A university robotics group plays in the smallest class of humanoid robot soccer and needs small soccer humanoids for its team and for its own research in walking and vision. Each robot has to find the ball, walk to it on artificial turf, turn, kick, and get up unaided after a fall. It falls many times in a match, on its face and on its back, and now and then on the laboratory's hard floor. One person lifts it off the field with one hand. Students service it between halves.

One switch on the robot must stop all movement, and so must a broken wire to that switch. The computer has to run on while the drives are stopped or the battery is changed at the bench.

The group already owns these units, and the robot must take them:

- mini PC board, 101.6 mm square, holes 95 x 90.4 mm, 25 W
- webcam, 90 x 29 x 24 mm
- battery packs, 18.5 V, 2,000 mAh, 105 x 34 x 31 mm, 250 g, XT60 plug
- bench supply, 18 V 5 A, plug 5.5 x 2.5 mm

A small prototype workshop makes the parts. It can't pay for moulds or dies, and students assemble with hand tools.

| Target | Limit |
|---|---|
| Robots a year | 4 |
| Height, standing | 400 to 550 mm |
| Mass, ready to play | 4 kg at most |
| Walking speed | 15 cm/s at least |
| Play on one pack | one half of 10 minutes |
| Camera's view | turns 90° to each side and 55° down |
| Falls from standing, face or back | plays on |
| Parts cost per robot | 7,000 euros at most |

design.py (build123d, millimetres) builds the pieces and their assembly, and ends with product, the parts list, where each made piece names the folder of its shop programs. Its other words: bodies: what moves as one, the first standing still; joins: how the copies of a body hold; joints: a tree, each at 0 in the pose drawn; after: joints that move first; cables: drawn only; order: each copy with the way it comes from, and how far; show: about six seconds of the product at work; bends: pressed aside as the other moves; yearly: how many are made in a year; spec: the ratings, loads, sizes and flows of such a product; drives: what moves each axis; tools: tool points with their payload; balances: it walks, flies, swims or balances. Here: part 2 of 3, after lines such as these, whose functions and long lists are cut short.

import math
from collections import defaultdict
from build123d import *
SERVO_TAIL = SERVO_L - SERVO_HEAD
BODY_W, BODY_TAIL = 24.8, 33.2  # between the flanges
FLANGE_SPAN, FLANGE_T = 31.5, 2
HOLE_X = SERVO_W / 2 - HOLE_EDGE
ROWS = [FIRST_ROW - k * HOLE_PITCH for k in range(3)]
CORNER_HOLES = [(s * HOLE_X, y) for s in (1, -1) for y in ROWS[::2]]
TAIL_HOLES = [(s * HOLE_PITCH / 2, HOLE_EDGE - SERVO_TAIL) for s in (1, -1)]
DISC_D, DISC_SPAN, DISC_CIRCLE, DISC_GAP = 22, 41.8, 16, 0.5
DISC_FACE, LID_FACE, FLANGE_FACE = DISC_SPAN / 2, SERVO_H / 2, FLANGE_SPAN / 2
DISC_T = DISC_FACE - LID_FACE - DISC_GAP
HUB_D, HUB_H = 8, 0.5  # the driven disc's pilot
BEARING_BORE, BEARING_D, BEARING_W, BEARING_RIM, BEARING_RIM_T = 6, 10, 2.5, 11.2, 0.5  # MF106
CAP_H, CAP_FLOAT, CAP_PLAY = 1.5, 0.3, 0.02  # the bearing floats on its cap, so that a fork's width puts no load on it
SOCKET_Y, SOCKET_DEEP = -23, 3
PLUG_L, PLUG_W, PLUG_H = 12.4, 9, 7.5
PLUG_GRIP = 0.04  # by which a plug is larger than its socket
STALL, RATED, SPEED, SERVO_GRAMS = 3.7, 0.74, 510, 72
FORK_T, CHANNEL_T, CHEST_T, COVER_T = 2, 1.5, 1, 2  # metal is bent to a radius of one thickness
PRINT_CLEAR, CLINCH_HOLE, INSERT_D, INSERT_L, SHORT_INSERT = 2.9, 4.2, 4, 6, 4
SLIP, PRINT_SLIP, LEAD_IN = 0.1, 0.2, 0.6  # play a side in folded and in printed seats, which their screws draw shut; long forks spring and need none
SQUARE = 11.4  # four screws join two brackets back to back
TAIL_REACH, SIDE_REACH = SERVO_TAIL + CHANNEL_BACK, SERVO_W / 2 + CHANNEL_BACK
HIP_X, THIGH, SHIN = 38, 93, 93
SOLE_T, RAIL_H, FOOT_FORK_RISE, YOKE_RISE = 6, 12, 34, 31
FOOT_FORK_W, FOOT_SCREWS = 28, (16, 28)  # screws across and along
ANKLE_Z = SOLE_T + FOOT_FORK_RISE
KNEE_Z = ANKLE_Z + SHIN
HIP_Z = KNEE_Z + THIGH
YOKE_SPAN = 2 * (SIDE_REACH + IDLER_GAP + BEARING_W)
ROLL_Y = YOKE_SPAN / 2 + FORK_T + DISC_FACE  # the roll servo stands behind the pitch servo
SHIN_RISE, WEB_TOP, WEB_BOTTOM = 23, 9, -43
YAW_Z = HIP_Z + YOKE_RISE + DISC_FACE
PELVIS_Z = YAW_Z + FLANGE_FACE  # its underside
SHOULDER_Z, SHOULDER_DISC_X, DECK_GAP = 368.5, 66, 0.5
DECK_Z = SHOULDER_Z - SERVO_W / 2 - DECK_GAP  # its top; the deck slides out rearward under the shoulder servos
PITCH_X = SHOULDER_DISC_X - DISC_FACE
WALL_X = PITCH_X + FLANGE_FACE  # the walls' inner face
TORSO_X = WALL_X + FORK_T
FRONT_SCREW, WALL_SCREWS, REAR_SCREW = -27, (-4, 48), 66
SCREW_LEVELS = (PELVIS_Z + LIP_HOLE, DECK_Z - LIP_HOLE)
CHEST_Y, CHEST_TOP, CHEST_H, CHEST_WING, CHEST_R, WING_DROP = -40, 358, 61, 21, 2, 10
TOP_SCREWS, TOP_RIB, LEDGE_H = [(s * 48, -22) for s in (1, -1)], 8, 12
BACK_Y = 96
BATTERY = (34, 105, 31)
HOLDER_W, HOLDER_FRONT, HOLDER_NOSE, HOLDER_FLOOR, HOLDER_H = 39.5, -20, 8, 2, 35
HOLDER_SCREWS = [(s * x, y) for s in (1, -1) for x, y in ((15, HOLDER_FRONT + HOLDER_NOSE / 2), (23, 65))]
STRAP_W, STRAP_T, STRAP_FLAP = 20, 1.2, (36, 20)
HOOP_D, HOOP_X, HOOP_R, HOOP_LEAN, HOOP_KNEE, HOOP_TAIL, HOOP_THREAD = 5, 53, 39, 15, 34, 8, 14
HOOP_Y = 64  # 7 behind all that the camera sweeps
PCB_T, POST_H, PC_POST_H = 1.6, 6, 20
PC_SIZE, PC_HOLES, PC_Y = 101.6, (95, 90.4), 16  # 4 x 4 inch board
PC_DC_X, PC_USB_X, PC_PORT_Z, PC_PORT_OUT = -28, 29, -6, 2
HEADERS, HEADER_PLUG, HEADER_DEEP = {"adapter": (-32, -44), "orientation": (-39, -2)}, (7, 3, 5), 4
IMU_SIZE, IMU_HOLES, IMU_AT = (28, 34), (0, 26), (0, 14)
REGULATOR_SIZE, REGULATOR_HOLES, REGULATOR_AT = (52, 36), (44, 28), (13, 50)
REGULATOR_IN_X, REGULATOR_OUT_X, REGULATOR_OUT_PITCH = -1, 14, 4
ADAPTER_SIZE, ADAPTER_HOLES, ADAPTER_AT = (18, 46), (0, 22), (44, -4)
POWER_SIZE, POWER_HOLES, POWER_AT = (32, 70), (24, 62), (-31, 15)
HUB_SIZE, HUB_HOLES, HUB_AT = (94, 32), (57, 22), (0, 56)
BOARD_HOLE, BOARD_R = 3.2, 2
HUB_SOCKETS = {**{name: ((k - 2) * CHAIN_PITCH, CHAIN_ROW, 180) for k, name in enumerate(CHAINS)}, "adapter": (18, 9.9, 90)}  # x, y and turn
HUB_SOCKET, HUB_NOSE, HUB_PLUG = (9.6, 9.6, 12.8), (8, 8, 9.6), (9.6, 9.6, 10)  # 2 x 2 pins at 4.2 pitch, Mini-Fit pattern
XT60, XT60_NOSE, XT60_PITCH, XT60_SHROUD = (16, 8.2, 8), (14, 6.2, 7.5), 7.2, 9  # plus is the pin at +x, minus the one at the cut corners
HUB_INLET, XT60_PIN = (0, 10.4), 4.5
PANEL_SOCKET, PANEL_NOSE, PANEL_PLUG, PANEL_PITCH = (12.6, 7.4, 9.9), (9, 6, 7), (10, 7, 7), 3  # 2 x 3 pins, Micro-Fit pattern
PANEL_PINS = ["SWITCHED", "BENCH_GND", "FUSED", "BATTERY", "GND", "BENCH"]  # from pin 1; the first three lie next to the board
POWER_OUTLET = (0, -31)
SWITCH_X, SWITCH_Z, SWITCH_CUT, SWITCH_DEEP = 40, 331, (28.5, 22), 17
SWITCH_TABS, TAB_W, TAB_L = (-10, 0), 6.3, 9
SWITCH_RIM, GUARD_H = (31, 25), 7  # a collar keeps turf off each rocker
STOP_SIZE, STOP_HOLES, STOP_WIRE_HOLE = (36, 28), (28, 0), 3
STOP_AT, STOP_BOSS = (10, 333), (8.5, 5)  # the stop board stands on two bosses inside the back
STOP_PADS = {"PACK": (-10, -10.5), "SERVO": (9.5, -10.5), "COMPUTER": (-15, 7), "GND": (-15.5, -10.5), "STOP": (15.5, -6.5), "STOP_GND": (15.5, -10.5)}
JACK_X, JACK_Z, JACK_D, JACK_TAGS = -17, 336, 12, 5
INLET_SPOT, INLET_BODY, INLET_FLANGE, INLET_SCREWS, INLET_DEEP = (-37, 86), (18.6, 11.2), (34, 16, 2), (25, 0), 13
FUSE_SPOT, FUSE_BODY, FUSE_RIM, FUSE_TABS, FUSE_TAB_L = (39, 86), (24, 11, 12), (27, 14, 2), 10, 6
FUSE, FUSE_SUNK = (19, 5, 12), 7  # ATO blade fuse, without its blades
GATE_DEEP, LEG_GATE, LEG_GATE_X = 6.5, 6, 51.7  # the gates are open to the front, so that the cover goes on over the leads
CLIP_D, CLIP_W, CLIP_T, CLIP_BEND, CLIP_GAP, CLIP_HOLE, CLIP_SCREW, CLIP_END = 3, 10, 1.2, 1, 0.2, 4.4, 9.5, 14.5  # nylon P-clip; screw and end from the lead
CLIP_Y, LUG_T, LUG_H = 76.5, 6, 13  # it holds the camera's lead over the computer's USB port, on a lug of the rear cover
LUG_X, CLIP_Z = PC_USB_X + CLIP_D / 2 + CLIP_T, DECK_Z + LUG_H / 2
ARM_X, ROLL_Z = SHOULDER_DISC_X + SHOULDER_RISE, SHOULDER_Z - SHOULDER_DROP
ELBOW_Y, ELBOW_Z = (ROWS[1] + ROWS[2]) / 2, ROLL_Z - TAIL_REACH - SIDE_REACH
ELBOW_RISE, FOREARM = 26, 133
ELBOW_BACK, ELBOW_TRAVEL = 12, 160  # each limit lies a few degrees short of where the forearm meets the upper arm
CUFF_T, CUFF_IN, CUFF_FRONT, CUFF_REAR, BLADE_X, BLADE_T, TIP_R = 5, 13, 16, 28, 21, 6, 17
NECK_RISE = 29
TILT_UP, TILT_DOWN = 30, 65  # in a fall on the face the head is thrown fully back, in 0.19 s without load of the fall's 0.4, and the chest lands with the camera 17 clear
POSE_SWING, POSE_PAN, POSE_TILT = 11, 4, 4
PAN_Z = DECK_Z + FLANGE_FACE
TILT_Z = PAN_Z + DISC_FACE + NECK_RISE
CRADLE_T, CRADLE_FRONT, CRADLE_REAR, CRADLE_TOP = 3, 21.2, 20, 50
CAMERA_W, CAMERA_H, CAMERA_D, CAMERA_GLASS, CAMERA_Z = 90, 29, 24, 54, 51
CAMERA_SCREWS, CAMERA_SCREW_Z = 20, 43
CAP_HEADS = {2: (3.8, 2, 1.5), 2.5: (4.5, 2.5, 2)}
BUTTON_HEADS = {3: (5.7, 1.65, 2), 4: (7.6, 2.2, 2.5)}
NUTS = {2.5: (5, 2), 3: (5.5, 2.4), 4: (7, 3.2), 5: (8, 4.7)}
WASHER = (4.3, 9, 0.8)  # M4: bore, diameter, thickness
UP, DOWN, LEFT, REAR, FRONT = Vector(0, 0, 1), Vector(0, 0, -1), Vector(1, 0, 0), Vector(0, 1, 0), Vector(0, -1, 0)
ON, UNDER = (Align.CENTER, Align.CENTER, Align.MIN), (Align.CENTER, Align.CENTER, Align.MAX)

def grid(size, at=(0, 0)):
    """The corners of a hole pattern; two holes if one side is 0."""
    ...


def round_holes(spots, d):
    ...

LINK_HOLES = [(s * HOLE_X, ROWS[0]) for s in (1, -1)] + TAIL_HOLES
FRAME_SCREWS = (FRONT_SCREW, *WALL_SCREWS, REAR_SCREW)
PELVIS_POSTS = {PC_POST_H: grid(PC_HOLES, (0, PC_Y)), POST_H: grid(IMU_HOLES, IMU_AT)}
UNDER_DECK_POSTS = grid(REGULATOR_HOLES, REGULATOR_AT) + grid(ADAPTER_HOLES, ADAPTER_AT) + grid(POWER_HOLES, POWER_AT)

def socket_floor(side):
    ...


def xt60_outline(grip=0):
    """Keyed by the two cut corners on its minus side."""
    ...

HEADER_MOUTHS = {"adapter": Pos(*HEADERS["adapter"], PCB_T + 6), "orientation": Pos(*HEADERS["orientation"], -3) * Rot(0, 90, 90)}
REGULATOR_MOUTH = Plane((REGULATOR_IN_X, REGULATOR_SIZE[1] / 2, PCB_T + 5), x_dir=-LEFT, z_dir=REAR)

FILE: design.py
def make_battery_strap():
    """Runs lengthwise round the holder and the battery; its end hangs down in front."""
    length, height = HOLDER_NOSE + BATTERY[1], HOLDER_FLOOR + BATTERY[2]
    with BuildPart() as strap:
        with BuildSketch(Plane.YZ):
            with Locations((length / 2, height / 2)):
                RectangleRounded(length + 2 * STRAP_T, height + 2 * STRAP_T, STRAP_T)
                Rectangle(length, height, mode=Mode.SUBTRACT)
        extrude(amount=STRAP_W / 2, both=True)
        with BuildSketch(Plane.XZ.offset(STRAP_T)):
            Rectangle(STRAP_W, height - STRAP_T, align=(Align.CENTER, Align.MIN))
            RectangleRounded(*STRAP_FLAP, 6, align=(Align.CENTER, Align.MAX))
        extrude(amount=STRAP_T)
    return strap.part


def make_switch_housing():
    """Its rim seats on z = 0."""
    length, width = SWITCH_CUT
    with BuildPart() as housing:
        Box(*SWITCH_RIM, 2.2, align=ON)
        Box(length - 0.3, width - 0.3, SWITCH_DEEP, align=UNDER)
        with BuildSketch(Plane.XZ):  # snap wedges
            Polygon((length / 2 - 0.2, -0.8), (length / 2 - 0.2, -11), (length / 2 + 0.55, -3.4), align=None)
            mirror(about=Plane.YZ)
        extrude(amount=5, both=True)
        with Locations((0, 0, 2.2)):
            Box(length - 2.5, width - 2, 6, align=UNDER, mode=Mode.SUBTRACT)
        with Locations(*[(x, 0, -SWITCH_DEEP) for x in SWITCH_TABS]):
            Box(0.8, TAB_W, TAB_L, align=UNDER)
    return housing.part


def make_switch_rocker():
    half = SWITCH_CUT[0] / 2 - 1.4
    with BuildPart() as rocker:
        with BuildSketch(Plane.XZ):
            Polygon((-half, -3.8), (half, -3.8), (half, 2.6), (0, 2.8), (-half, 6), align=None)
        extrude(amount=SWITCH_CUT[1] / 2 - 1.1, both=True)
    return rocker.part


def make_bench_socket():
    with BuildPart() as socket:
        Cylinder(6.9, 2, align=ON)
        Cylinder(JACK_D / 2, 14, align=UNDER)
        with Locations((0, 0, 2)):
            Hole(3.15, 10)
        with Locations((0, 0, -8)):
            Cylinder(1.22, 9, align=ON)
        with Locations((0, 0, -14)):
            with GridLocations(JACK_TAGS, 0, 2, 1):
                Box(0.4, 2.2, 4.5, align=UNDER)
    return socket.part


def make_battery_socket():
    """XT60 in a panel housing; its flange seats on z = 0."""
    with BuildPart() as socket:
        with BuildSketch():
            RectangleRounded(*INLET_FLANGE[:2], 5)
            add(round_holes(grid(INLET_SCREWS), BOARD_HOLE), mode=Mode.SUBTRACT)
        extrude(amount=INLET_FLANGE[2])
        Box(*INLET_BODY, INLET_DEEP, align=UNDER)
        extrude(Plane.XY.offset(INLET_FLANGE[2]) * xt60_outline(), amount=-XT60[2], mode=Mode.SUBTRACT)
    return socket.part


def make_xt60_plug():
    with BuildPart() as plug:
        Box(*XT60, align=ON)
        extrude(xt60_outline(PLUG_GRIP), amount=-XT60_NOSE[2])
    return plug.part


def make_fuse_holder():
    """Its rim seats on z = 0."""
    end = FUSE_BODY[0] / 2
    with BuildPart() as holder:
        Box(*FUSE_RIM, align=ON)
        Box(*FUSE_BODY, align=UNDER)
        with BuildSketch(Plane.XZ):  # snap wedges
            Polygon((end - 0.1, -0.8), (end - 0.1, -10), (end + 0.55, -3.4), align=None)
            mirror(about=Plane.YZ)
        extrude(amount=3, both=True)
        with Locations((0, 0, FUSE_RIM[2])):
            Box(*FUSE[:2], FUSE_SUNK, align=UNDER, mode=Mode.SUBTRACT)
        with Locations((0, 0, -FUSE_BODY[2])):
            with GridLocations(FUSE_TABS, 0, 2, 1):
                Box(0.8, TAB_W, FUSE_TAB_L, align=UNDER)
    return holder.part


def make_main_fuse():
    with BuildPart() as fuse:
        Box(FUSE[0] + PLUG_GRIP, FUSE[1] + PLUG_GRIP, FUSE[2], align=ON)
    return fuse.part


# ======== Standard parts ========
def make_cable_clip():
    """Its lower leg lies on z = 0, and the lead runs along y."""
    loop, bend = (CLIP_D + CLIP_T) / 2, CLIP_BEND + CLIP_T / 2  # radii to the middle of the band
    axis, upper = loop + CLIP_T / 2, 1.5 * CLIP_T + CLIP_GAP
    fall = math.degrees(math.asin((axis - upper - bend) / (loop + bend)))
    neck = (loop + bend) * math.cos(math.radians(fall))
    with BuildPart() as clip:
        with BuildLine(Plane.XZ) as path:
            Line((CLIP_END, CLIP_T / 2), (0, CLIP_T / 2))
            CenterArc((0, axis), loop, -90, -270 - fall)
            CenterArc((neck, upper + bend), bend, 180 - fall, 90 + fall)
            Line((neck, upper), (CLIP_END, upper))
        with BuildSketch(Plane((CLIP_END, 0, CLIP_T / 2), x_dir=REAR, z_dir=-LEFT)):
            Rectangle(CLIP_W, CLIP_T)
        sweep(path=path.line)
        with Locations((CLIP_SCREW, 0)):
            Hole(CLIP_HOLE / 2)
        fillet(clip.edges().filter_by(Axis.Z).group_by(Axis.X)[-1], 0.4 * CLIP_W)
    return clip.part


def key_socket(top, key, depth):
    with BuildPart() as socket:
        with BuildSketch(Plane.XY.offset(top)):
            RegularPolygon(key / 2, 6, major_radius=False)
        extrude(amount=-depth)
    return socket.part


def make_cap_screw(d, length):
    head, height, key = CAP_HEADS[d]
    with BuildPart() as screw:
        Cylinder(head / 2, height, align=ON)
        Cylinder(d / 2, length, align=UNDER)
        add(key_socket(height, key, 0.55 * height), mode=Mode.SUBTRACT)
    return screw.part


def make_button_screw(d, length):
    head, height, key = BUTTON_HEADS[d]
    crown, rim = (0.65 * key, height), (head / 2, d / 10)
    with BuildPart() as screw:
        with BuildSketch(Plane.XZ):
            with BuildLine():
                Polyline(crown, (0, height), (0, -length), (d / 2, -length), (d / 2, 0), (head / 2, 0), rim)
                RadiusArc(rim, crown, -d)
            make_face()
        revolve(axis=Axis.Z)
        add(key_socket(height, key, d / 3), mode=Mode.SUBTRACT)
    return screw.part


def make_sole_screw():
    with BuildPart() as screw:
        Cone(1.5, 3.36, 1.86, align=UNDER)
        Cylinder(1.5, 12, align=UNDER)
        add(key_socket(0, 2, 1.1), mode=Mode.SUBTRACT)
    return screw.part


def make_nut(d, flats, height):
    with BuildPart() as nut:
        with BuildSketch():
            RegularPolygon(flats / 2, 6, major_radius=False)
            Circle(d / 2, mode=Mode.SUBTRACT)
        extrude(amount=height)
    return nut.part


def make_lock_nut(d):
    flats, height = NUTS[d]
    with BuildPart() as nut:
        add(make_nut(d, flats, height))
        Cylinder(flats / 2 - 0.15, d + 1, align=ON)
        Hole(d / 2)
    return nut.part


def make_sleeve(bore, d, length, align=ON):
    """Standoff, insert or washer."""
    with BuildPart() as sleeve:
        Cylinder(d / 2, length, align=align)
        Hole(bore / 2)
    return sleeve.part


def make_clinch_nut(d):
    with BuildPart() as nut:
        Cylinder(3.15, 1.5, align=ON)
        Cylinder(CLINCH_HOLE / 2, 0.9, align=UNDER)
        Hole(d / 2)
    return nut.part


# ======== Where each piece goes, what it moves with, and in which order it is fitted ========
PLACES, BODIES = defaultdict(list), defaultdict(list, torso=[])
JOINS, JOINTS, DRIVES, LOOMS, SERVOS, FIRST = [], [], [], [], {}, {}
FLIP = Rot(0, 180, 0)
FACES = {1: Location(), -1: FLIP}  # a servo's driven and its free side


def frame(origin, z, y):
    return Location(Plane(origin, x_dir=Vector(y).cross(Vector(z)), z_dir=z))


def way(at, direction=UP):
    """A direction of that frame, in the robot's."""
    return (at * Pos(direction)).position - at.position


def listed(vector):
    return [round(v, 4) for v in vector]


def fit(piece, at, body, on=None, join="press"):
    PLACES[piece].append(at)
    name = f"{piece}-{len(PLACES[piece])}"
    BODIES[body].append(name)
    if on:
        JOINS.append([name, on, join])
    return name


def put(names, direction=None, travel=12):
    step = {"put": [names] if isinstance(names, str) else names}
    return step if direction is None else {**step, "from": listed(direction), "travel": travel}


def along(names, path):
    """Comes in by several straight moves, listed from its place outward."""
    return {**put(names), "path": [listed(move) for move in path]}


def several(piece, spots, body, travel=12, on=None, join="press"):
    """Like parts that all come in along their own z."""
    return put([fit(piece, at, body, on, join) for at in spots], way(spots[0]), travel)


def group(name, steps, direction=None, travel=60, path=None):
    """Built aside, then fitted as one."""
    return [{"group": name, "steps": steps}, along("@" + name, path) if path else put("@" + name, direction, travel)]


def on_flange(at, face, hole, height):
    return at * Pos(*hole, face * height) * FACES[face]


def servo(joint, at, parent, child, case_body, axis, limits, facing, driven=(), free=(), posed=0, lead_path=None):
    """A servo and its joint; nuts go into the listed holes of the driven and the free side's flange. Its loom is plugged in last, on the side that faces that way."""
    side = round(way(at, LEFT).dot(facing))
    SERVOS[joint] = (at, case_body, side)
    case = fit("Servo case", at, case_body)
    turn = posed * way(at).dot(axis) * (1 if case_body == parent else -1)
    output = fit("Servo output", at * Pos(0, 0, DISC_FACE) * Rot(0, 0, turn), child if case_body == parent else parent)
    JOINTS.append({"name": joint, "type": "hinge", "on": parent, "moves": child, "at": listed(at.position), "axis": listed(axis), "range": [v - posed for v in limits]})
    DRIVES.append({"joint": joint, "by": [case, output], "rated": RATED, "peak": STALL, "speed": SPEED, "brake": False})
    nuts = defaultdict(list)
    for face, holes in ((1, driven), (-1, free)):
        for hole in holes:
            mouth, turn = ((0, -1, 0), 0) if hole in TAIL_HOLES else ((math.copysign(1, hole[0]), 0, 0), 90)
            nuts[face, mouth].append(fit("Nut M2.5", on_flange(at, face, hole, FLANGE_FACE - FLANGE_T - NUTS[2.5][1]) * Rot(0, 0, turn), case_body))
    step = several("Bus plug", [at * Location(socket_floor(side))], case_body, on=case)
    LOOMS.append(along(step["put"], [way(at, side * LEFT) * (SOCKET_DEEP + 1), lead_path]) if lead_path else step)
    return [put([case, output]), *[along(names, [way(at) * face * -2.2, way(at, Vector(mouth)) * 8]) for (face, mouth), names in nuts.items()]]


def flange_screws(joint, holes, t, faces=(1, -1), piece="Screw M2.5x6"):
    at, body, _ = SERVOS[joint]
    return [several(piece, [on_flange(at, face, hole, FLANGE_FACE + t) for hole in holes], body) for face in faces]


def disc_screws(face, body, toward=None, every=1, count=5):
    """That many screws on one side of a fork's cheek; all eight where the disc carries a limb alone, every second one at the neck."""
    spots = [face * Rot(0, 0, 45 * k) * Pos(DISC_CIRCLE / 2, 0, 0) for k in range(8)]
    spots = spots[every - 1::every] if toward is None else sorted(spots, key=lambda at: -at.position.dot(toward))[:count]
    return several("Screw M2x4", spots, body)


def free_disc(name, face, carrier, fork, toward, out, count=5):
    """Disc and bearing are screwed to the inside of a cheek while the fork is still open."""
    disc = fit("Free disc", face, fork)
    bearing = [fit("Bearing outer", face, fork), fit("Bearing inner", face, carrier)]
    return [*group(name + " free disc", [put(disc), put(bearing, way(face), 6)], path=[way(face) * -4, out * 40]),
            disc_screws(face * Pos(0, 0, FORK_T), fork, toward, count=count)]


def bearing_cap(face, carrier):
    return [several("Bearing cap", [face], carrier), several("Screw M2.5x8", [face * Pos(0, 0, CAP_H)], carrier)]


def disc_face(joint, face, posed=0):
    return SERVOS[joint][0] * Rot(0, 0, -posed) * FACES[face] * Pos(0, 0, DISC_FACE)


def idler(joint, fork, toward, out, posed=0):
    return free_disc(joint, disc_face(joint, -1, posed), SERVOS[joint][1], fork, toward, out)


def close_fork(joint, fork, toward, posed=0):
    """Screws a fork to the driven disc; then the cap goes through the other cheek into the bearing."""
    return [disc_screws(disc_face(joint, 1, posed) * Pos(0, 0, FORK_T), fork, toward), *bearing_cap(disc_face(joint, -1, posed), SERVOS[joint][1])]


def over_hub(direction, away):
    """A fork's way off a servo: sideways off the hub, then clear."""
    return [direction * (HUB_H + 0.1), away]


def bolted(face, grip, body, piece="Screw M2.5x6"):
    """Four screws into a face, with nuts behind the grip."""
    spots = [face * Pos(*spot) for spot in grid((SQUARE, SQUARE))]
    return [several(piece, spots, body), several("Nut M2.5", [at * Pos(0, 0, -grip) * FLIP for at in spots], body, 6)]


def tail_channel(at):
    return at * frame((0, -TAIL_REACH, 0), REAR, LEFT)


def block(name, s, z, head, roll, pitch, fork):
    """Hip or ankle: the roll servo goes on the fork's rear cheek, the free disc on its front one, then the pitch servo slides in between the link's fingers."""
    body, x = name + " block", s * HIP_X
    roll_at, pitch_at = frame((x, ROLL_Y, z), FRONT, head), frame((x, 0, z), -s * LEFT, head)
    front = round(way(pitch_at, LEFT).dot(FRONT))
    bracket_holes, link_holes = [(front * HOLE_X, y) for y in ROWS[:2]], [(-front * HOLE_X, y) for y in ROWS[1:]]
    roll_steps = servo(name + " roll", roll_at, *roll[:2], body, -s * REAR, roll[2], s * LEFT, LINK_HOLES)
    roll_steps += [put(fit("Block link", roll_at * Pos(0, 0, FLANGE_FACE), body), FRONT, 20), *flange_screws(name + " roll", LINK_HOLES, CHANNEL_T, (1,))]
    holes = bracket_holes + link_holes
    pitch_steps = servo(name + " pitch", pitch_at, *pitch[:2], body, LEFT, pitch[2], FRONT, holes, holes)
    bracket_at = frame((x, -SIDE_REACH, z), REAR, head)
    bracket = fit("Block bracket", bracket_at, body)
    pitch_steps += group(name + " bracket", [put(bracket), several("Clinch nut M2.5", [bracket_at * Pos(0, 0, CHANNEL_T)], body, on=bracket)], FRONT, 20)
    pitch_steps += flange_screws(name + " pitch", bracket_holes, CHANNEL_T + SLIP)
    face = frame((x, -YOKE_SPAN / 2, z), FRONT, UP)
    return [*group(name + " roll servo", roll_steps, REAR, 40), disc_screws(roll_at * Pos(0, 0, DISC_FACE + FORK_T), fork, -head),
            *free_disc(name + " roll", face, body, fork, head, -head, count=3),  # the other five holes let the driver through
            *group(name + " pitch servo", pitch_steps, -head, 70), *flange_screws(name + " pitch", link_holes, CHANNEL_T + SLIP), *bearing_cap(face, body)]


def leg(side, s):
    x, inward = s * HIP_X, -s * LEFT
    yoke, hip, thigh, shin, ankle, sole = (f"{side} {link}" for link in ("hip yoke", "hip block", "thigh", "shin", "ankle block", "foot"))
    yaw_at = frame((x, 0, YAW_Z), DOWN, FRONT)
    steps = servo(f"{side} hip yaw", yaw_at, "torso", yoke, "torso", s * UP, (-45, 45), -inward, free=CORNER_HOLES)
    yoke_at = frame((x, 0, HIP_Z + YOKE_RISE), DOWN, LEFT)
    steps += [put(fit("Hip yoke", yoke_at, yoke), DOWN, 20), disc_screws(yoke_at * Pos(0, 0, FORK_T), yoke)]
    steps += block(f"{side} hip", s, HIP_Z, UP, (yoke, hip, (-15, 60)), (hip, thigh, (-100, 25)), yoke)

    knee_at, thigh_at = frame((x, 0, KNEE_Z), inward, DOWN), Pos(x, 0, KNEE_Z + TAIL_REACH)
    upper = [put(fit("Thigh fork", thigh_at, thigh)), put(fit("Servo channel", tail_channel(knee_at), thigh), DOWN, 20)]
    upper += bolted(thigh_at * Pos(0, 0, FORK_T), FORK_T + CHANNEL_T, thigh)
    upper += group(f"{side} knee servo", servo(f"{side} knee", knee_at, thigh, shin, thigh, LEFT, (0, 130), FRONT, TAIL_HOLES, TAIL_HOLES), DOWN, 20)
    upper += flange_screws(f"{side} knee", TAIL_HOLES, CHANNEL_T + SLIP) + idler(f"{side} hip pitch", thigh, DOWN, UP)
    steps += group(thigh, upper, path=over_hub(inward, DOWN * 70))
    steps += close_fork(f"{side} hip pitch", thigh, DOWN)

    lower = [put(fit("Foot fork", frame((x, 0, SOLE_T), UP, LEFT), sole))]
    lower += block(f"{side} ankle", s, ANKLE_Z, DOWN, (ankle, sole, (-40, 60)), (shin, ankle, (-60, 60)), sole)
    channel = [put(fit("Shin", frame((x, -SHIN_RISE, KNEE_Z), REAR, UP), shin)), *idler(f"{side} knee", shin, DOWN, REAR), *idler(f"{side} ankle pitch", shin, UP, REAR)]
    lower += group(shin, channel, path=over_hub(inward, UP * 70)) + close_fork(f"{side} ankle pitch", shin, UP)
    spots = grid(FOOT_SCREWS, (x, 0))
    lower += [put(fit(f"{side.capitalize()} foot", Pos(x, 0, 0), sole), DOWN, 20), several("Sole screw", [Pos(*spot, 0) * FLIP for spot in spots], sole, 15),
              several("Lock nut M3", [Pos(*spot, SOLE_T + FORK_T) for spot in spots], sole, 6)]
    steps += group(f"{side} lower leg", lower, path=over_hub(inward, DOWN * 50))
    steps += close_fork(f"{side} knee", shin, DOWN)
    other = "right" if side == "left" else "left"
    FIRST[f"{side} knee"] = {f"{side} hip pitch": -70, f"{side} ankle pitch": -60}  # it bends fully in a squat with the sole level, where the two blocks lie tail to tail
    FIRST[f"{side} hip yaw"] = {f"{other} hip roll": 3, f"{side} shoulder roll": 20}  # the other foot and the arm make room
    FIRST[f"{side} hip roll"] = {f"{other} hip roll": 15, f"{side} shoulder roll": 60}  # the other leg and the arm make room
    return group(f"{side} leg", steps, DOWN, 30) + flange_screws(f"{side} hip yaw", CORNER_HOLES, FORK_T, (-1,))


ARM = Pos(0, 0, SHOULDER_Z) * Rot(POSE_SWING, 0, 0) * Pos(0, 0, -SHOULDER_Z)
NECK = Pos(0, 0, TILT_Z) * Rot(0, 0, POSE_PAN)
HEAD = NECK * Rot(POSE_TILT, 0, 0)


def arm(side, s):
    x, outward, up, front = s * ARM_X, s * LEFT, way(ARM), way(ARM, FRONT)
    shoulder, upper, forearm = (f"{side} {link}" for link in ("shoulder", "upper arm", "forearm"))
    fork_at = ARM * frame((s * SHOULDER_DISC_X, 0, SHOULDER_Z), outward, UP)
    roll_at, elbow_at = ARM * frame((x, 0, ROLL_Z), REAR, UP), ARM * frame((x, ELBOW_Y, ELBOW_Z), -outward, FRONT)
    top = round(way(elbow_at, LEFT).dot(up))
    holes = [(top * HOLE_X, y) for y in ROWS[1:]]
    seam = ARM * Pos(x, 0, ROLL_Z - TAIL_REACH)
    steps = [put(fit("Servo channel", tail_channel(roll_at), upper)), put(fit("Servo channel", seam * FLIP, upper), -up, 20)]
    steps += bolted(seam * Pos(0, 0, CHANNEL_T), 2 * CHANNEL_T, upper)
    steps += group(f"{side} shoulder roll servo", servo(f"{side} shoulder roll", roll_at, shoulder, upper, upper, s * front, (0, 170), outward, TAIL_HOLES, TAIL_HOLES), up, 20)
    steps += flange_screws(f"{side} shoulder roll", TAIL_HOLES, CHANNEL_T + SLIP)
    steps += group(f"{side} elbow servo", servo(f"{side} elbow", elbow_at, upper, forearm, upper, LEFT, (ELBOW_BACK - ELBOW_TRAVEL, ELBOW_BACK), -up, holes, holes, lead_path=front * -30), -up, 20)
    steps += flange_screws(f"{side} elbow", holes, CHANNEL_T + SLIP)
    cuff_at = ARM * Pos(x, ELBOW_Y, ELBOW_Z - ELBOW_RISE)
    blade = [put(fit("Elbow fork", cuff_at, forearm)), put(fit(f"{side.capitalize()} forearm", cuff_at, forearm), -up, 20)]
    blade += bolted(cuff_at * Pos(0, 0, -CUFF_T) * FLIP, CUFF_T + FORK_T, forearm, "Screw M2.5x10") + idler(f"{side} elbow", forearm, -up, up)
    steps += group(forearm, blade, path=over_hub(-outward, up * -50)) + close_fork(f"{side} elbow", forearm, -up)
    fork = [put(fit("Shoulder fork", fork_at, shoulder)), *idler(f"{side} shoulder roll", shoulder, -outward, outward)]
    return [*group(shoulder, fork, outward, 20), disc_screws(fork_at * Pos(0, 0, FORK_T), shoulder),
            *group(f"{side} arm", steps, path=over_hub(front, outward * 60)), *close_fork(f"{side} shoulder roll", shoulder, -outward)]


def head():
    fork_at, tilt_at = NECK * Pos(0, 0, -NECK_RISE), HEAD * frame((0, 0, 0), LEFT, DOWN)
    across, up, front = way(HEAD, LEFT), way(HEAD), way(HEAD, FRONT)
    steps = servo("head tilt", tilt_at, "neck", "head", "head", across, (-TILT_UP, TILT_DOWN), -front, TAIL_HOLES, TAIL_HOLES, POSE_TILT)
    camera = [put(fit("Camera cradle", HEAD, "head")), put(fit("Camera", HEAD * Pos(0, -CRADLE_FRONT, CAMERA_Z), "head"), front, 20),
              several("Screw M2.5x8", [HEAD * frame((x, CRADLE_T - CRADLE_FRONT, z), REAR, UP) for x, z in grid((CAMERA_SCREWS, 0), (0, CAMERA_SCREW_Z))], "head")]
    camera += [put(fit("Camera edge", HEAD * Pos(0, -CRADLE_FRONT, CAMERA_Z), "head", "Camera-1", "glue"), front, 20)]
    steps += group("camera", camera, up, 30) + flange_screws("head tilt", TAIL_HOLES, CRADLE_T, piece="Screw M2.5x8")
    fork = [put(fit("Neck fork", fork_at, "neck")), *idler("head tilt", "neck", DOWN, UP, POSE_TILT)]
    return [*group("neck", fork, UP, 20), disc_screws(fork_at * Pos(0, 0, FORK_T), "neck", every=2),
            *group("head", steps, path=over_hub(-across, UP * 50)), *close_fork("head tilt", "neck", DOWN, POSE_TILT)]


def side_spots(s, x, ys, levels=SCREW_LEVELS):
    return [frame((s * x, y, z), s * LEFT, UP) for y in ys for z in levels]


def lip_nuts(tray, t, level):
    return [several("Clinch nut M3", [at * FLIP for at in side_spots(s, WALL_X - t, FRAME_SCREWS, [level])], "torso", on=tray) for s in (1, -1)]


def posts(spots, height, z, turn, tray):
    """Standoffs are pressed in from the sheet's far face."""
    names = [fit(f"Standoff M3x{height}", Pos(*spot, z) * turn, "torso", tray) for spot in spots]
    return put(names, -way(turn), height + 4)


def board(piece, at, holes, *sockets):
    """Its sockets, each a piece and its places, are soldered on first."""
    name = fit(piece, at, "torso")
    soldered = [put([fit(socket, spot, "torso", name, "solder") for spot in spots], way(at), 15) for socket, spots in sockets]
    steps = group(piece.lower(), [put(name), *soldered], way(at), 25) if sockets else [put(name, way(at), 25)]
    return [*steps, several("Screw M3x6", [at * Pos(*spot, PCB_T) for spot in grid(holes)], "torso")]


PC_AT = Pos(0, PC_Y, PELVIS_Z + PC_POST_H)
IMU_PLACE = Pos(*IMU_AT, PELVIS_Z + POST_H)
HUB_PLACE = Pos(*HUB_AT, DECK_Z - CHANNEL_T + POST_H)
REGULATOR_PLACE, ADAPTER_PLACE, POWER_PLACE = (Pos(*at, DECK_Z - POST_H) * FLIP for at in (REGULATOR_AT, ADAPTER_AT, POWER_AT))
PC_PLUGS = {piece: PC_AT * frame((x, PC_SIZE / 2 + PC_PORT_OUT, PC_PORT_Z), REAR, UP) for piece, x in (("USB plug", PC_USB_X), ("Supply plug", PC_DC_X))}
SWITCHES = {name: frame((s * SWITCH_X, BACK_Y, SWITCH_Z), REAR, LEFT) for name, s in (("servo switch", 1), ("computer switch", -1))}
BENCH_AT, INLET_AT = frame((JACK_X, BACK_Y, JACK_Z), REAR, UP), Pos(*INLET_SPOT, PELVIS_Z) * FLIP
FUSE_AT = Pos(*FUSE_SPOT, PELVIS_Z) * FLIP
STOP_PLACE = frame((STOP_AT[0], BACK_Y - COVER_T - STOP_BOSS[1], STOP_AT[1]), FRONT, UP)
CLIP_AT = frame((LUG_X, CLIP_Y, CLIP_Z), -LEFT, DOWN)
HUB_MOUTHS = {name: HUB_PLACE * Pos(x, y, PCB_T + HUB_SOCKET[2]) * Rot(0, 0, turn) for name, (x, y, turn) in HUB_SOCKETS.items()}
XT60_MOUTHS = {"battery": INLET_AT * Pos(0, 0, INLET_FLANGE[2]), "regulator": REGULATOR_PLACE * Location(REGULATOR_MOUTH),
               "hub": HUB_PLACE * Pos(*HUB_INLET, PCB_T + XT60_SHROUD)}
PANEL_MOUTH = POWER_PLACE * frame((0, POWER_SIZE[1] / 2, PCB_T + PANEL_SOCKET[1] / 2), REAR, UP)
BATTERY_AT = Pos(0, HOLDER_FRONT + HOLDER_NOSE, PELVIS_Z - HOLDER_H + HOLDER_FLOOR)


def pelvis():
    plate = fit("Pelvis plate", Pos(0, 0, PELVIS_Z), "torso")
    steps = [put(plate), *lip_nuts(plate, FORK_T, SCREW_LEVELS[0]), *[posts(spots, height, PELVIS_Z, Location(), plate) for height, spots in PELVIS_POSTS.items()]]
    steps += leg("left", 1) + leg("right", -1)
    holder, spots = fit("Battery holder", Pos(0, 0, PELVIS_Z), "torso"), [Pos(*spot, PELVIS_Z) for spot in HOLDER_SCREWS]
    steps += group("battery holder", [put(holder), several("Insert M3", spots, "torso", on=holder)], REAR, 120)
    steps += [several("Screw M3x8", [at * Pos(0, 0, FORK_T) for at in spots], "torso")]
    computer, screws = board("Computer", PC_AT, PC_HOLES)
    plugs = [several("Header plug", [PC_AT * mouth], "torso", 8, "Computer-1") for mouth in HEADER_MOUTHS.values()]
    steps += board("Orientation module", IMU_PLACE, IMU_HOLES) + group("computer", [put(computer["put"]), *plugs], UP, 25) + [screws]
    return steps


def deck():
    plate = fit("Shoulder deck", Pos(0, 0, DECK_Z) * FLIP, "torso")
    steps = [put(plate), *lip_nuts(plate, CHANNEL_T, SCREW_LEVELS[1]),
             several("Clinch nut M3", [Pos(*spot, DECK_Z - CHANNEL_T) * FLIP for spot in TOP_SCREWS], "torso", on=plate),
             posts(UNDER_DECK_POSTS, POST_H, DECK_Z, FLIP, plate), posts(grid(HUB_HOLES, HUB_AT), POST_H, DECK_Z - CHANNEL_T, Location(), plate)]
    pan = servo("neck pan", frame((0, 0, PAN_Z), UP, FRONT), "torso", "neck", "torso", UP, (-100, 100), -LEFT, free=CORNER_HOLES, posed=POSE_PAN)
    pan += [LOOMS.pop()]  # the shoulder servo will stand in this plug's way
    steps += group("neck pan servo", pan, UP, 20) + flange_screws("neck pan", CORNER_HOLES, CHANNEL_T, (-1,))
    ends = [Pos(s * HOOP_X, HOOP_Y, DECK_Z) for s in (1, -1)]
    upper_nuts = put([fit("Hoop nut", at, "torso") for at in ends], DOWN, HOOP_THREAD + 2)
    steps += group("hoop", [put(fit("Hoop", Pos(0, HOOP_Y, DECK_Z), "torso")), upper_nuts], UP, 20)
    steps += [several("Hoop nut", [at * Pos(0, 0, -CHANNEL_T) * FLIP for at in ends], "torso", 20)]
    steps += board("Regulator", REGULATOR_PLACE, REGULATOR_HOLES) + board("Bus adapter", ADAPTER_PLACE, ADAPTER_HOLES)
    steps += board("Power board", POWER_PLACE, POWER_HOLES, ("Panel socket", [PANEL_MOUTH]))
    steps += board("Bus hub", HUB_PLACE, HUB_HOLES, ("Bus socket", HUB_MOUTHS.values()), ("Hub inlet", [XT60_MOUTHS["hub"]]))
    LOOMS.append(put([fit("Hub plug", at, "torso", f"Bus socket-{k}") for k, at in enumerate(HUB_MOUTHS.values(), 1)], UP, 25))
    return steps + [several("Power plug", [XT60_MOUTHS["hub"]], "torso", on="Hub inlet-1")]


def back_plugs():
    """They go in through the open back. The rear cover, wired on the bench, hangs 60 off on its leads meanwhile."""
    return [*[several(piece, [at], "torso", 15, "Computer-1") for piece, at in PC_PLUGS.items()],
            several("Panel plug", [PANEL_MOUTH], "torso", 30, "Panel socket-1"), several("Power plug", [XT60_MOUTHS["regulator"]], "torso", 15, "Regulator-1")]


def wall(side, s):
    """A wall carries its shoulder pitch servo."""
    joint = f"{side} shoulder pitch"
    steps = servo(joint, frame((s * PITCH_X, 0, SHOULDER_Z), s * LEFT, FRONT), "torso", f"{side} shoulder", "torso", LEFT, (-150, 150), UP, CORNER_HOLES, posed=POSE_SWING)
    steps += [put(fit("Torso wall", frame((min(s * WALL_X, s * TORSO_X), 0, 0), LEFT, UP), "torso"), s * LEFT, 20), *flange_screws(joint, CORNER_HOLES, FORK_T, (1,))]
    return group(f"{side} wall", steps, s * LEFT, 45)


def wall_screws(s, levels):
    return several("Screw M3x6", side_spots(s, TORSO_X, WALL_SCREWS, levels), "torso")


def covers():
    back = fit("Rear cover", Location(), "torso")
    panel = [put(back), several("Insert M3x4", [STOP_PLACE * Pos(*spot) for spot in grid(STOP_HOLES)], "torso", on=back),
             several("Bench socket", [BENCH_AT], "torso", 25), several("Socket nut", [BENCH_AT * Pos(0, 0, -COVER_T) * FLIP], "torso", 20),
             several("Battery socket", [INLET_AT], "torso", 20)]
    spots = [INLET_AT * Pos(*spot) for spot in grid(INLET_SCREWS)]
    panel += [several("Screw M3x8", [at * Pos(0, 0, INLET_FLANGE[2]) for at in spots], "torso"),
              several("Lock nut M3", [at * Pos(0, 0, -COVER_T) * FLIP * Rot(0, 0, 90) for at in spots], "torso", 18)]
    panel += [put([fit("Switch housing", at, "torso", back, "snap"), fit("Switch rocker", at, "torso")], REAR, 30) for at in SWITCHES.values()]
    panel += [several("Fuse holder", [FUSE_AT], "torso", 25, back, "snap"), several("Main fuse", [FUSE_AT * Pos(0, 0, FUSE_RIM[2] - FUSE_SUNK)], "torso", on="Fuse holder-1")]
    panel += board("Stop board", STOP_PLACE, STOP_HOLES)
    front = fit("Front cover", Location(), "torso")
    chest = fit("Chest plate", frame((0, CHEST_Y - CHEST_T, CHEST_TOP - CHEST_H), REAR, UP), "torso", front, "glue")
    steps = group("rear cover", panel, REAR, 45) + group("front cover", [put(front), put(chest, FRONT, 30)], FRONT, 30)
    steps += [several("Screw M3x6", side_spots(s, TORSO_X, [FRONT_SCREW, REAR_SCREW]), "torso") for s in (1, -1)]
    return steps + [several("Screw M3x12", [Pos(*spot, CHEST_TOP) for spot in TOP_SCREWS], "torso", 15)]


def lead_clip():
    """It is sprung over the camera's lead and screwed to the rear cover's lug."""
    hole = CLIP_AT * Pos(CLIP_SCREW, 0, 0)
    legs = hole * Pos(0, 0, 2 * CLIP_T + CLIP_GAP)
    return [several("Cable clip", [CLIP_AT], "torso", 6), several("Washer M4", [legs], "torso", 6), several("Screw M4x16", [legs * Pos(0, 0, WASHER[2])], "torso", 20),
            several("Lock nut M4", [hole * Pos(0, 0, -LUG_T) * FLIP], "torso")]


def battery():
    return [put(fit("Battery", BATTERY_AT, "torso"), REAR, 110),
            {"put": [fit("Battery strap", Pos(0, HOLDER_FRONT, PELVIS_Z - HOLDER_H), "torso", "Battery holder-1", "tie")], "in_place": "wound"},
            several("Battery plug", [XT60_MOUTHS["battery"]], "torso", on="Battery socket-1")]


ORDER = [*pelvis(), *wall("right", -1), wall_screws(-1, SCREW_LEVELS[:1]), *wall("left", 1), wall_screws(1, SCREW_LEVELS[:1]),
         *group("deck", deck(), REAR, 120), wall_screws(-1, SCREW_LEVELS[1:]), wall_screws(1, SCREW_LEVELS[1:]),
         *back_plugs(), *covers(), *arm("left", 1), *arm("right", -1), *head(), *lead_clip(), *LOOMS, *battery()]

# ======== Cables ========
# Supply rails
#   battery, 18.5 V nominal and 21 V full, 60 A: XT60 under the back, then the 30 A main fuse beside it, which bears the 39 A peak
#     until the servos' overload limits act, then the stop board; all heavy wire is thin-wall 14 AWG for 200 C
#   servo feed: through the stop board's two MOSFETs, 30 V, each good for the whole 38 A (1 W in both together); XT60 into the regulator.
#     They ramp the feed up in 1.4 ms, so that the regulator's capacitors take no surge
#   stop: the servo switch carries only their gate drive, 4 mA, on two 24 AWG cores; opened, or with a core broken, it cuts all twenty drives
#   servo rail, 18 V 40 A against 38 A with all twenty at stall: from the regulator (it passes the battery through below 18 V),
#     XT60 into the hub. Braking current goes back through the regulator into the pack; a suppressor on the hub clips spikes
#   computer feed, 1.7 A: tapped on the stop board ahead of the MOSFETs, through a 4 A fuse at the tap, which guards its 20 AWG core,
#     the panel plug's 5 A contact and the power board's track and 5 A diode
#   bench, 18 V 5 A: jack in the back, by the panel plug to the power board. Two diodes join it to the computer feed, so that
#     the computer runs on while the pack is changed; a 3 A resettable fuse and the computer switch follow
#   computer rail, 14 V 3 A, from the power board's own converter: 20 AWG twin lead to the computer, which starts when power comes
#   5 V, 0.5 A a port, from the computer's USB: camera, orientation module and bus adapter, each on its own lead;
#     a P-clip on the rear cover grips the camera's lead where it enters the torso
# Each servo holds its own motor driver, potentiometer and RS-485 receiver, and has no brake. It takes 0.4 A at its lasting
# torque and 1.9 A at stall, until its overload limit shuts it off. Five four-core looms (ground, 18 V, D+, D-) leave the hub,
# which the adapter feeds with data, by 13 A plugs. A loom runs on past each servo: a short tail, spliced in behind the servo's
# one 3 A plug, takes off that servo's 1.9 A and no more. Each loom has a blade fuse on the hub, open from above:
#   each leg, 2.4 A lasting, 11.4 A at stall; 18 AWG, 10 A fuse (it opens from 13.5 A): hip yaw, hip roll, knee,
#     and in 20 AWG ankle roll; a 22 AWG spur runs from each roll servo to its pitch servo
#   each arm, 1.2 A and 5.7 A; 20 AWG, 5 A fuse: shoulder pitch, shoulder roll, elbow
#   neck, 0.8 A and 3.8 A; 20 AWG, 5 A fuse: pan, tilt
# The computer's blower runs from its own board.
# Each loop hangs free between ties in the servos' spare flange holes, so that no plug takes its pull; the ties aren't drawn
SLEEVED, BARE, USB_LEAD, WIRE, SPUR, THIN_WIRE, SIGNAL_WIRE = 3.5, 3, 2.5, 2.2, 2.2, 1.5, 1.1
SPUR_REACH = SERVO_TAIL - 1.4  # from a block's axes: the spur lies below the tips of the servos' flanges
TAILWARD, HEADWARD = -1, 1
BLACK, RED = "black rubber", "red plastic"


def lead(d, start, *stops, finish=BLACK):
    """start and the last stop are (body, point, direction out of the plug); those between are (body, point) or (body, point, heading)."""
    stops = [start, *stops[:-1], (*stops[-1][:2], -Vector(stops[-1][2]))]
    points, through = [Vector(stop[1]) for stop in stops], []
    for k, stop in enumerate(stops):
        heading = Vector(stop[2]) if len(stop) > 2 else (points[k + 1] - points[k]).normalized() + (points[k] - points[k - 1]).normalized()
        through.append([stop[0], listed(points[k]), listed(heading.normalized())])
    return {"d": d, "finish": finish, "through": through}


def end(at, point, direction=UP, body="torso"):
    return body, (at * Pos(point)).position, way(at, Vector(direction))


def plug(joint, lying=0, shift=0):
    """A servo's plug; a lead leaves its face, shifted toward the servo's head, or lies along the case, shifted toward the driven disc."""
    at, body, side = SERVOS[joint]
    top = BODY_W / 2 - SOCKET_DEEP + PLUG_H
    if lying:
        return end(at, (side * (top - 2), SOCKET_Y + lying * PLUG_L / 2, shift), lying * REAR, body)
    return end(at, (side * top, SOCKET_Y + shift, 0), (side, 0, 0), body)


def hub_plug(name):
    return end(HUB_MOUTHS[name], (0, 0, HUB_PLUG[2]))


def header_plug(name):
    return end(PC_AT * HEADER_MOUTHS[name], (0, 0, HEADER_PLUG[2] - HEADER_DEEP))


def xt60_pin(name, pole):
    """The back of an XT60 plug; pole 1 is plus."""
    return end(XT60_MOUTHS[name], (pole * XT60_PITCH / 2, 0, XT60[2]))


def panel_spot(net):
    """Where that net's pin lies across the power board, and in which row."""
    row, column = divmod(PANEL_PINS.index(net), 3)
    return (column - 1) * PANEL_PITCH, row


def switch_tab(name, tab):
    return end(SWITCHES[name], (SWITCH_TABS[tab], 0, -SWITCH_DEEP - TAB_L), DOWN)


def stop_pad(name):
    return end(STOP_PLACE, (*STOP_PADS[name], PCB_T))


def spur(name, s, z):
    """From a block's roll servo past the end of the link's kerb, then between the pitch servo's flanges: neither a fork nor the other block reaches it."""
    stops = [((17, 39), (0.15, -1)), ((17.5, 31), (0, -1)), ((8, 13), (-0.6, -1)), ((0, -6), (0, -1))]
    return lead(SPUR, plug(f"{name} roll", TAILWARD), *[(f"{name} block", (s * (HIP_X + x), y, z), (s * u, v, 0)) for (x, y), (u, v) in stops], plug(f"{name} pitch", TAILWARD))


def leg_leads(side, s):
    yoke, hip, thigh, shin, ankle = (f"{side} {link}" for link in ("hip yoke", "hip block", "thigh", "shin", "ankle block"))
    on = lambda body, *vectors: (body, *[(s * x, y, z) for x, y, z in vectors])
    return [
        lead(SLEEVED, hub_plug(f"{side} leg"), on("torso", (29, 58, 393), (0.8, 1, 0)), on("torso", (45, 74, 380), (0.6, 0.4, -1)), on("torso", (LEG_GATE_X, 75, DECK_Z), DOWN),
             on("torso", (LEG_GATE_X, 75, PELVIS_Z), DOWN), on("torso", (52.5, 60, 280), FRONT), plug(f"{side} hip yaw", TAILWARD, -2)),
        # It leaves rearward, inside the arm's plane, and turns out beyond the elbow's reach.
        lead(SLEEVED, plug(f"{side} hip yaw", TAILWARD, 2), on("torso", (55, 39, 274), (0.4, 0.8, -0.3)), on(yoke, (83, 86, 231)), on(hip, (77, 53, 200), (-0.8, -0.6, 0.1)),
             plug(f"{side} hip roll", shift=3)),
        spur(f"{side} hip", s, HIP_Z - SPUR_REACH),
        # It stays outside the thigh's cheek, near the pitch axis.
        lead(SLEEVED, plug(f"{side} hip roll", shift=-3), on(hip, (71, 37, 202), (0.5, -0.7, 0.3)), on(thigh, (77, -7, 207)), on(thigh, (77, -31, 176)),
             on(thigh, (55, -37, 160), (-0.9, 0.2, -0.2)), plug(f"{side} knee", shift=-3)),
        # It loops outside each shin, and turns in under the lowest reach of the shin's cheek.
        lead(BARE, plug(f"{side} knee", shift=3), on(thigh, (54, -31, 153), (1, 0.1, 0)), on(thigh, (79, -12, 145)), on(shin, (92, 13, 104)), on(ankle, (73, 17, 52), (-0.3, 0.5, -0.9)),
             on(ankle, (64, 40, 34), (-0.9, 0.6, 0)), on(ankle, (53, ROLL_Y, 47), UP), plug(f"{side} ankle roll", HEADWARD)),
        spur(f"{side} ankle", s, ANKLE_Z + SPUR_REACH),
    ]


def arm_leads(side, s):
    upper = f"{side} upper arm"
    on_arm = lambda *point: (upper, (ARM * Pos(s * point[0], *point[1:])).position)
    return [
        lead(BARE, hub_plug(f"{side} arm"), ("torso", (s * 42, 38, 389), (s * 0.3, -1, 0.1)), (*plug(f"{side} shoulder pitch", shift=-3)[:2], (-s * 0.2, 1, 0.8))),
        # It leaves rearward, and rises outside all that the camera sweeps; an arm raised overhead pushes the free loop aside.
        lead(SLEEVED, plug(f"{side} shoulder pitch", TAILWARD, 2), ("torso", (s * 62, 58, 391), (s * 0.6, 0.3, 0.7)), ("torso", (s * 103, 26, 403)), on_arm(132, 11, 350), plug(f"{side} shoulder roll")),
        lead(BARE, plug(f"{side} shoulder roll", TAILWARD), (*on_arm(107, 11, 313), way(ARM, REAR)), on_arm(103, 35, 304), on_arm(93, 36, 281), plug(f"{side} elbow", TAILWARD)),
    ]


def head_leads():
    return [
        lead(BARE, hub_plug("neck"), ("torso", (-9, 43, 389), (-1, -0.4, 0)), ("torso", (-17.5, 38.5, 378), (0, -0.4, -1)), (*plug("neck pan", TAILWARD)[:2], (-0.2, 1, 0.7))),
        lead(SLEEVED, (*plug("neck pan")[:2], (-0.8, 0, 1)), ("torso", (-23, 28, 390)), ("torso", (-22, 52, 412)), ("head", (-18, 52, 442)), plug("head tilt")),
        # All its slack lies above the clip, 220 for a reach of 160 at most; from there to the plug it stands still.
        lead(BARE, end(HEAD, (24, -CRADLE_FRONT, CAMERA_Z), REAR, "head"), ("head", (36, 16, 468)), ("head", (3, 27, 441)), ("torso", (6, 69, 409)), ("torso", (29, 93, 397)),
             *[("torso", (PC_USB_X, CLIP_Y, CLIP_Z + k * CLIP_W / 2), DOWN) for k in (1, -1)], ("torso", (PC_USB_X + 1, 72, 329), DOWN), end(PC_PLUGS["USB plug"], (0, 6, 5), REAR)),
    ]


def panel_lead(net, side_step, *stops, finish=RED):
    """A core of the panel plug. Its slack turns under the plug and lies in a loop over the computer."""
    across, row = panel_spot(net)
    start = end(PANEL_MOUTH, (-across, (row - 0.5) * PANEL_PITCH, PANEL_PLUG[2]))
    (x, y, z), bend = start[1], 8 - row * PANEL_PITCH
    low, turn = z - 2 * bend, abs(side_step) / 2
    return lead(THIN_WIRE, start, ("torso", (x, y + bend, z - bend), DOWN), ("torso", (x, y, low), FRONT), ("torso", (x, y - 8, low), FRONT),
                ("torso", (x + side_step / 2, y - 8 - turn, low), side_step * LEFT), ("torso", (x + side_step, y - 8, low), REAR), *stops, finish=finish)


def cover_leads():
    """Soldered on the bench, with a shrink sleeve over each tab, simplified. Those that leave the cover end in the regulator's XT60 or the panel plug."""
    inlet = lambda pole, direction: end(INLET_AT, (pole * XT60_PITCH / 2, 0, -INLET_DEEP), direction)
    fuse = lambda tab, direction: end(FUSE_AT, (tab * FUSE_TABS / 2, direction[1] * TAB_W / 2, 1 - FUSE_BODY[2] - FUSE_TAB_L), direction)
    jack = lambda pole: end(BENCH_AT, (pole * JACK_TAGS / 2, 0, -18.5), DOWN)
    into_regulator = lambda pole: [("torso", (xt60_pin("regulator", pole)[1].X, y, z), heading) for y, z, heading in ((54, 323, REAR), (76, 323, REAR), (83, 330, UP))]
    rocker = lambda tab: end(SWITCHES["servo switch"], (SWITCH_TABS[tab], -TAB_W / 2, 3 - SWITCH_DEEP - TAB_L), FRONT)
    return [
        lead(WIRE, inlet(1, (-0.5, 0.2, -1)), ("torso", (-28, 90, 315.5), (1, 0.1, 0.4)), ("torso", (-12, 91.5, 319), LEFT), ("torso", (12, 91.5, 319), LEFT),
             ("torso", (32, 91, 314), (1, -0.1, -0.2)), fuse(-1, (1, 0.5, -0.4)), finish=RED),
        lead(WIRE, fuse(1, (1, -0.2, -0.5)), ("torso", (9, 78.5, 319.5), (-1, 0, 0.2)), stop_pad("PACK"), finish=RED),
        lead(WIRE, stop_pad("SERVO"), ("torso", (24.5, 72, 322)), ("torso", (33, 54, 323), FRONT), ("torso", (25, 45.5, 323), -LEFT), *into_regulator(1), xt60_pin("regulator", 1), finish=RED),
        lead(WIRE, inlet(-1, (-0.5, -0.2, -1)), ("torso", (-26, 82, 315)), ("torso", (-13, 75, 321)), ("torso", (-4, 54, 323), FRONT), ("torso", (3, 47, 323), LEFT),
             *into_regulator(-1), xt60_pin("regulator", -1)),
        lead(SIGNAL_WIRE, stop_pad("STOP"), ("torso", (27.5, 78.5, 328), (0.7, -1, 0.3)), rocker(1), finish=RED),
        lead(SIGNAL_WIRE, stop_pad("STOP_GND"), ("torso", (27.5, 78.5, 322), (0.7, -1, 0)), rocker(0)),
        lead(SIGNAL_WIRE, stop_pad("GND"), ("torso", (-10.5, 82.5, 321.5), (-1, 0, -0.3)), ("torso", (-24, 86, 315)), inlet(-1, (-1, 0.2, -0.8))),
        panel_lead("FUSED", -10, ("torso", (-43, 60, 328)), switch_tab("computer switch", 1)),
        panel_lead("SWITCHED", -20, switch_tab("computer switch", 0)),
        panel_lead("BATTERY", 10, ("torso", (-17, 66, 327.5), (0.3, 1, 0)), ("torso", (-7, 77, 334)), stop_pad("COMPUTER")),
        panel_lead("GND", 16, ("torso", (-17, 64, 324)), ("torso", (-27, 77, 318)), inlet(-1, (-0.2, -0.8, -1)), finish=BLACK),
        panel_lead("BENCH", 22, jack(1)),
        panel_lead("BENCH_GND", 30, ("torso", (-7, 62, 328)), jack(-1), finish=BLACK),
    ]


def torso_leads():
    leads = [
        lead(USB_LEAD, end(ADAPTER_PLACE, (0, -ADAPTER_SIZE[1] / 2, PCB_T + 3), FRONT), ("torso", (35.5, -35.5, 339), -LEFT), ("torso", (-21, -29, 331.5), -LEFT),
             header_plug("adapter")),
        lead(BARE, end(ADAPTER_PLACE, (0, ADAPTER_SIZE[1] / 2, PCB_T + 3), REAR), ("torso", (42, 38, 328.5)), ("torso", (25, 61, 327.5), REAR),
             ("torso", (24.5, 74.5, 340), UP), ("torso", (23.5, 75.5, DECK_Z), UP), ("torso", (22, 86, 379), UP), ("torso", (20, 76, 389), FRONT), hub_plug("adapter")),
        lead(USB_LEAD, end(IMU_PLACE, (-12, 0, PCB_T + 2), -LEFT), header_plug("orientation")),
        lead(BARE, end(POWER_PLACE, (*POWER_OUTLET, PCB_T)), ("torso", (-30, 6, 319), REAR), ("torso", (-28, 50, 319), REAR), ("torso", (-28, 65, 323.5), REAR),
             end(PC_PLUGS["Supply plug"], (0, 6, 6), REAR)),
    ]
    for pole, finish in ((1, RED), (-1, BLACK)):
        post = end(REGULATOR_PLACE, (REGULATOR_OUT_X - pole * REGULATOR_OUT_PITCH / 2, REGULATOR_SIZE[1] / 2, PCB_T + 3), REAR)
        x = pole * XT60_PITCH / 2
        leads += [
            lead(WIRE, end(BATTERY_AT, (-BATTERY[0] / 2, BATTERY[1] - 7, 10 - 2 * pole), (-1, 0, -0.5)), xt60_pin("battery", pole), finish=finish),
            lead(WIRE, post, ("torso", (post[1].X, 75, 347), UP), ("torso", (x, 81, 372), UP), ("torso", (x, 73.5, 381), FRONT), xt60_pin("hub", pole), finish=finish),
        ]
    return leads + cover_leads()


CABLES = [*leg_leads("left", 1), *leg_leads("right", -1), *arm_leads("left", 1), *arm_leads("right", -1), *head_leads(), *torso_leads()]

# ======== What is made, and what is bought ========
SERVO = "bus servo RX-28, 18.5 V 1.9 A, 3.7 N m, 85 rpm, coreless motor, 193:1 spur gearbox, potentiometer, RS-485"
BEARING = "flanged ball bearing MF106, 6 x 10 x 2.5"
SWITCH = "snap-in rocker, 1-pole, gold-plated contacts, 1 mA to 6 A at 24 V DC"
HUB_CONNECTOR = "keyed, 2 x 2 pins at 4.2 mm, high-current contacts 13 A"
PANEL_CONNECTOR = "keyed, 2 x 3 pins at 3 mm, 5 A"
XT60_RATING = "30 A, 60 A peak"


def disc_threads(thickness):
    spots = [(DISC_CIRCLE / 2 * math.cos(k * math.pi / 4), DISC_CIRCLE / 2 * math.sin(k * math.pi / 4)) for k in range(8)]
    return [{"male": False, "d": 2, "pitch": 0.4, "from": [x, y, 0], "to": [x, y, -thickness]} for x, y in spots]


def made(name, material, finish, **more):
    return {name: {"folder": name.lower().replace(" ", "_"), "material": material, "finish": finish, **more}}


def unit(name, material, finish, grams, **more):
    return {"bought": name, "material": material, "finish": finish, "grams": grams, **more}


SHEET_PIECES = ["Hip yoke", "Foot fork", "Neck fork", "Shoulder fork", "Elbow fork", "Thigh fork", "Shin", "Servo channel", "Block bracket", "Block link",
                "Pelvis plate", "Shoulder deck", "Torso wall"]
PIECES = {
    **{name: made(name, "aluminium 5052-H32", "aluminium")[name] for name in SHEET_PIECES},
    **made("Chest plate", "ABS", "white plastic"),
    **made("Front cover", "ABS", "black plastic"),
    **made("Rear cover", "ABS", "black plastic"),
    **made("Camera cradle", "ABS", "black plastic"),
    **made("Battery holder", "ABS", "white plastic"),
    **made("Left forearm", "ABS", "white plastic"),
    **made("Right forearm", "ABS", "white plastic"),
    **made("Left foot", "ABS", "#38383a plastic"),
    **made("Right foot", "ABS", "#38383a plastic"),
    **made("Hoop", "structural steel S355", "white paint",
           threads=[{"male": True, "d": 5, "pitch": 0.8, "from": [s * HOOP_X, 0, -HOOP_TAIL], "to": [s * HOOP_X, 0, HOOP_THREAD - HOOP_TAIL]} for s in (1, -1)]),
    **made("Bus hub", "FR4", "black"),
    **made("Power board", "FR4", "green"),
    **made("Stop board", "FR4", "green"),
    "Servo case": unit(SERVO, "PA6-GF30", "black plastic", SERVO_GRAMS - 5,
                       threads=[{"male": False, "d": 2.5, "pitch": 0.45, "from": [0, 0, -LID_FACE], "to": [0, 0, 6 - LID_FACE]}]),
    "Servo output": unit(SERVO, "aluminium 6061-T6", "aluminium", 5, threads=disc_threads(DISC_T)),
    "Free disc": unit("free disc of the servo's idler set HN07-I101", "aluminium 6061-T6", "aluminium", 2, threads=disc_threads(BEARING_W)),
    "Bearing cap": unit("bearing cap for the servo's idler", "aluminium 6061-T6", "aluminium", 0.3),
    "Bearing outer": unit(BEARING, "bearing steel 100Cr6", "steel", 0.4),
    "Bearing inner": unit(BEARING, "bearing steel 100Cr6", "steel", 0.3),
    "Bus plug": unit("bus plug at the servo, keyed, 4 pins at 2.5 mm, 3 A", "PA6", "#e6e2d2 plastic", 0.4),
    "Hub plug": unit(f"loom plug, {HUB_CONNECTOR}", "PA6", "#e6e2d2 plastic", 1.5),
    "Bus socket": unit(f"loom socket for boards, {HUB_CONNECTOR}", "PA6", "white plastic", 1.4),
    "Panel plug": unit(f"cable plug, {PANEL_CONNECTOR}", "PA6", "black plastic", 1),
    "Panel socket": unit(f"angled socket for boards, {PANEL_CONNECTOR}", "PA6", "black plastic", 1.2),
    "Hub inlet": unit(f"XT60 socket for boards, {XT60_RATING}", "PA6", "black plastic", 3.5),
    "Power plug": unit(f"XT60 plug, {XT60_RATING}", "PA6", "black plastic", 4),
    "Fuse holder": unit("snap-in panel holder for an ATO blade fuse, 32 V 40 A", "PA6", "black plastic", 6),
    "Main fuse": unit("ATO blade fuse 32 V 30 A", "PA6", "green plastic", 1.4),
    "Camera": unit("full-HD USB webcam, 78 degrees, 5 V 0.3 A, without its clip", "ABS", "black plastic", 70,
                   threads=[{"male": False, "d": 2.5, "pitch": 0.45, "from": [x, 0, z], "to": [x, -7, z]} for x, z in grid((CAMERA_SCREWS, 0), (0, CAMERA_SCREW_Z - CAMERA_Z))]),
    "Camera edge": unit("self-adhesive PVC-nitrile foam strip 5 x 20, cut to 52", "PVC", "black rubber", 0.5),
    "Computer": unit("mini PC board 4 x 4 inch with blower, 8 GB, 120 GB drive and wireless, 12 to 19 V 25 W", "FR4", "dark green plastic", 200),
    "USB plug": unit("USB-A plug, angled", "PVC", "black plastic", 4),
    "Header plug": unit("USB plug for a board's header, 4 pins at 1.25 mm", "PA6", "white plastic", 0.2),
    "Supply plug": unit("barrel plug 5.5 x 2.5, angled, 5 A", "PVC", "black plastic", 4),
    "Orientation module": unit("orientation module: gyroscopes, accelerometers, compass and USB link, 5 V 0.05 A", "FR4", "red plastic", 8),
    "Bus adapter": unit("USB to RS-485 adapter, 1 Mbit/s, 5 V 0.05 A", "FR4", "blue plastic", 7),
    "Regulator": unit("synchronous step-down regulator module with XT60 inlet, up to 25 V in, 18 V 40 A out, returns braking current to its input", "FR4", "blue plastic", 55),
    "Battery": unit("lithium polymer pack 5S 18.5 V 2000 mAh 30C, with protection and thermistor", "PVC", "black plastic", 250),
    "Battery strap": unit("hook-and-loop strap 20 x 350 with pull tab", "fabric", "black fabric", 5),
    "Battery socket": unit(f"XT60 panel socket with flange, two holes at 25, {XT60_RATING}", "PA6", "yellow plastic", 6),
    "Battery plug": unit(f"XT60 plug, {XT60_RATING}", "PA6", "yellow plastic", 4),
    "Switch housing": unit(SWITCH, "PA6", "black plastic", 9.4),
    "Switch rocker": unit(SWITCH, "PA6", "red plastic", 3.1),
    "Bench socket": unit("bench supply jack 5.5 x 2.5 on an M12 neck, 24 V 5 A", "PA6-GF30", "black plastic", 2.6,
                         threads=[{"male": True, "d": JACK_D, "pitch": 1, "from": [0, 0, -14], "to": [0, 0, 0]}]),
    "Socket nut": unit("nut of the bench supply jack, M12 x 1", "brass C360", "nickel", 1.4, threads=[{"male": False, "d": JACK_D, "pitch": 1, "from": [0, 0, 0], "to": [0, 0, 3]}]),
    "Cable clip": unit("nylon P-clip 3 mm, 10 wide, M4, black", "PA6", "black plastic", 0.5, flexible=True),
    # Screws in plain nuts, discs and standoffs go in with a medium thread lock that ABS bears.
    "Screw M2x4": {"bought": "ISO4762 M2x4", "finish": "zinc steel"},
    "Screw M2.5x6": {"bought": "ISO4762 M2.5x6", "finish": "zinc steel"},
    "Screw M2.5x8": {"bought": "ISO4762 M2.5x8", "finish": "zinc steel"},
    "Screw M2.5x10": {"bought": "ISO4762 M2.5x10", "finish": "zinc steel"},
    "Screw M3x6": {"bought": "ISO7380 M3x6"},
    "Screw M3x8": {"bought": "ISO7380 M3x8"},
    "Screw M3x12": {"bought": "ISO7380 M3x12", "finish": "zinc steel"},
    "Screw M4x16": {"bought": "ISO7380 M4x16"},
    "Sole screw": {"bought": "ISO10642 M3x12"},
    "Nut M2.5": {"bought": "ISO4032 M2.5"},
    "Lock nut M3": {"bought": "ISO10511 M3"},
    "Lock nut M4": {"bought": "ISO10511 M4"},
    "Washer M4": {"bought": "ISO7089 M4"},
    "Hoop nut": {"bought": "ISO4032 M5"},
    "Clinch nut M2.5": {"bought": "CLINCH M2.5"},
    "Clinch nut M3": {"bought": "CLINCH M3"},
    "Standoff M3x6": {"bought": "STANDOFF M3x6"},
    "Standoff M3x20": {"bought": "STANDOFF M3x20"},
    "Insert M3": {"bought": "INSERT M3x6"},
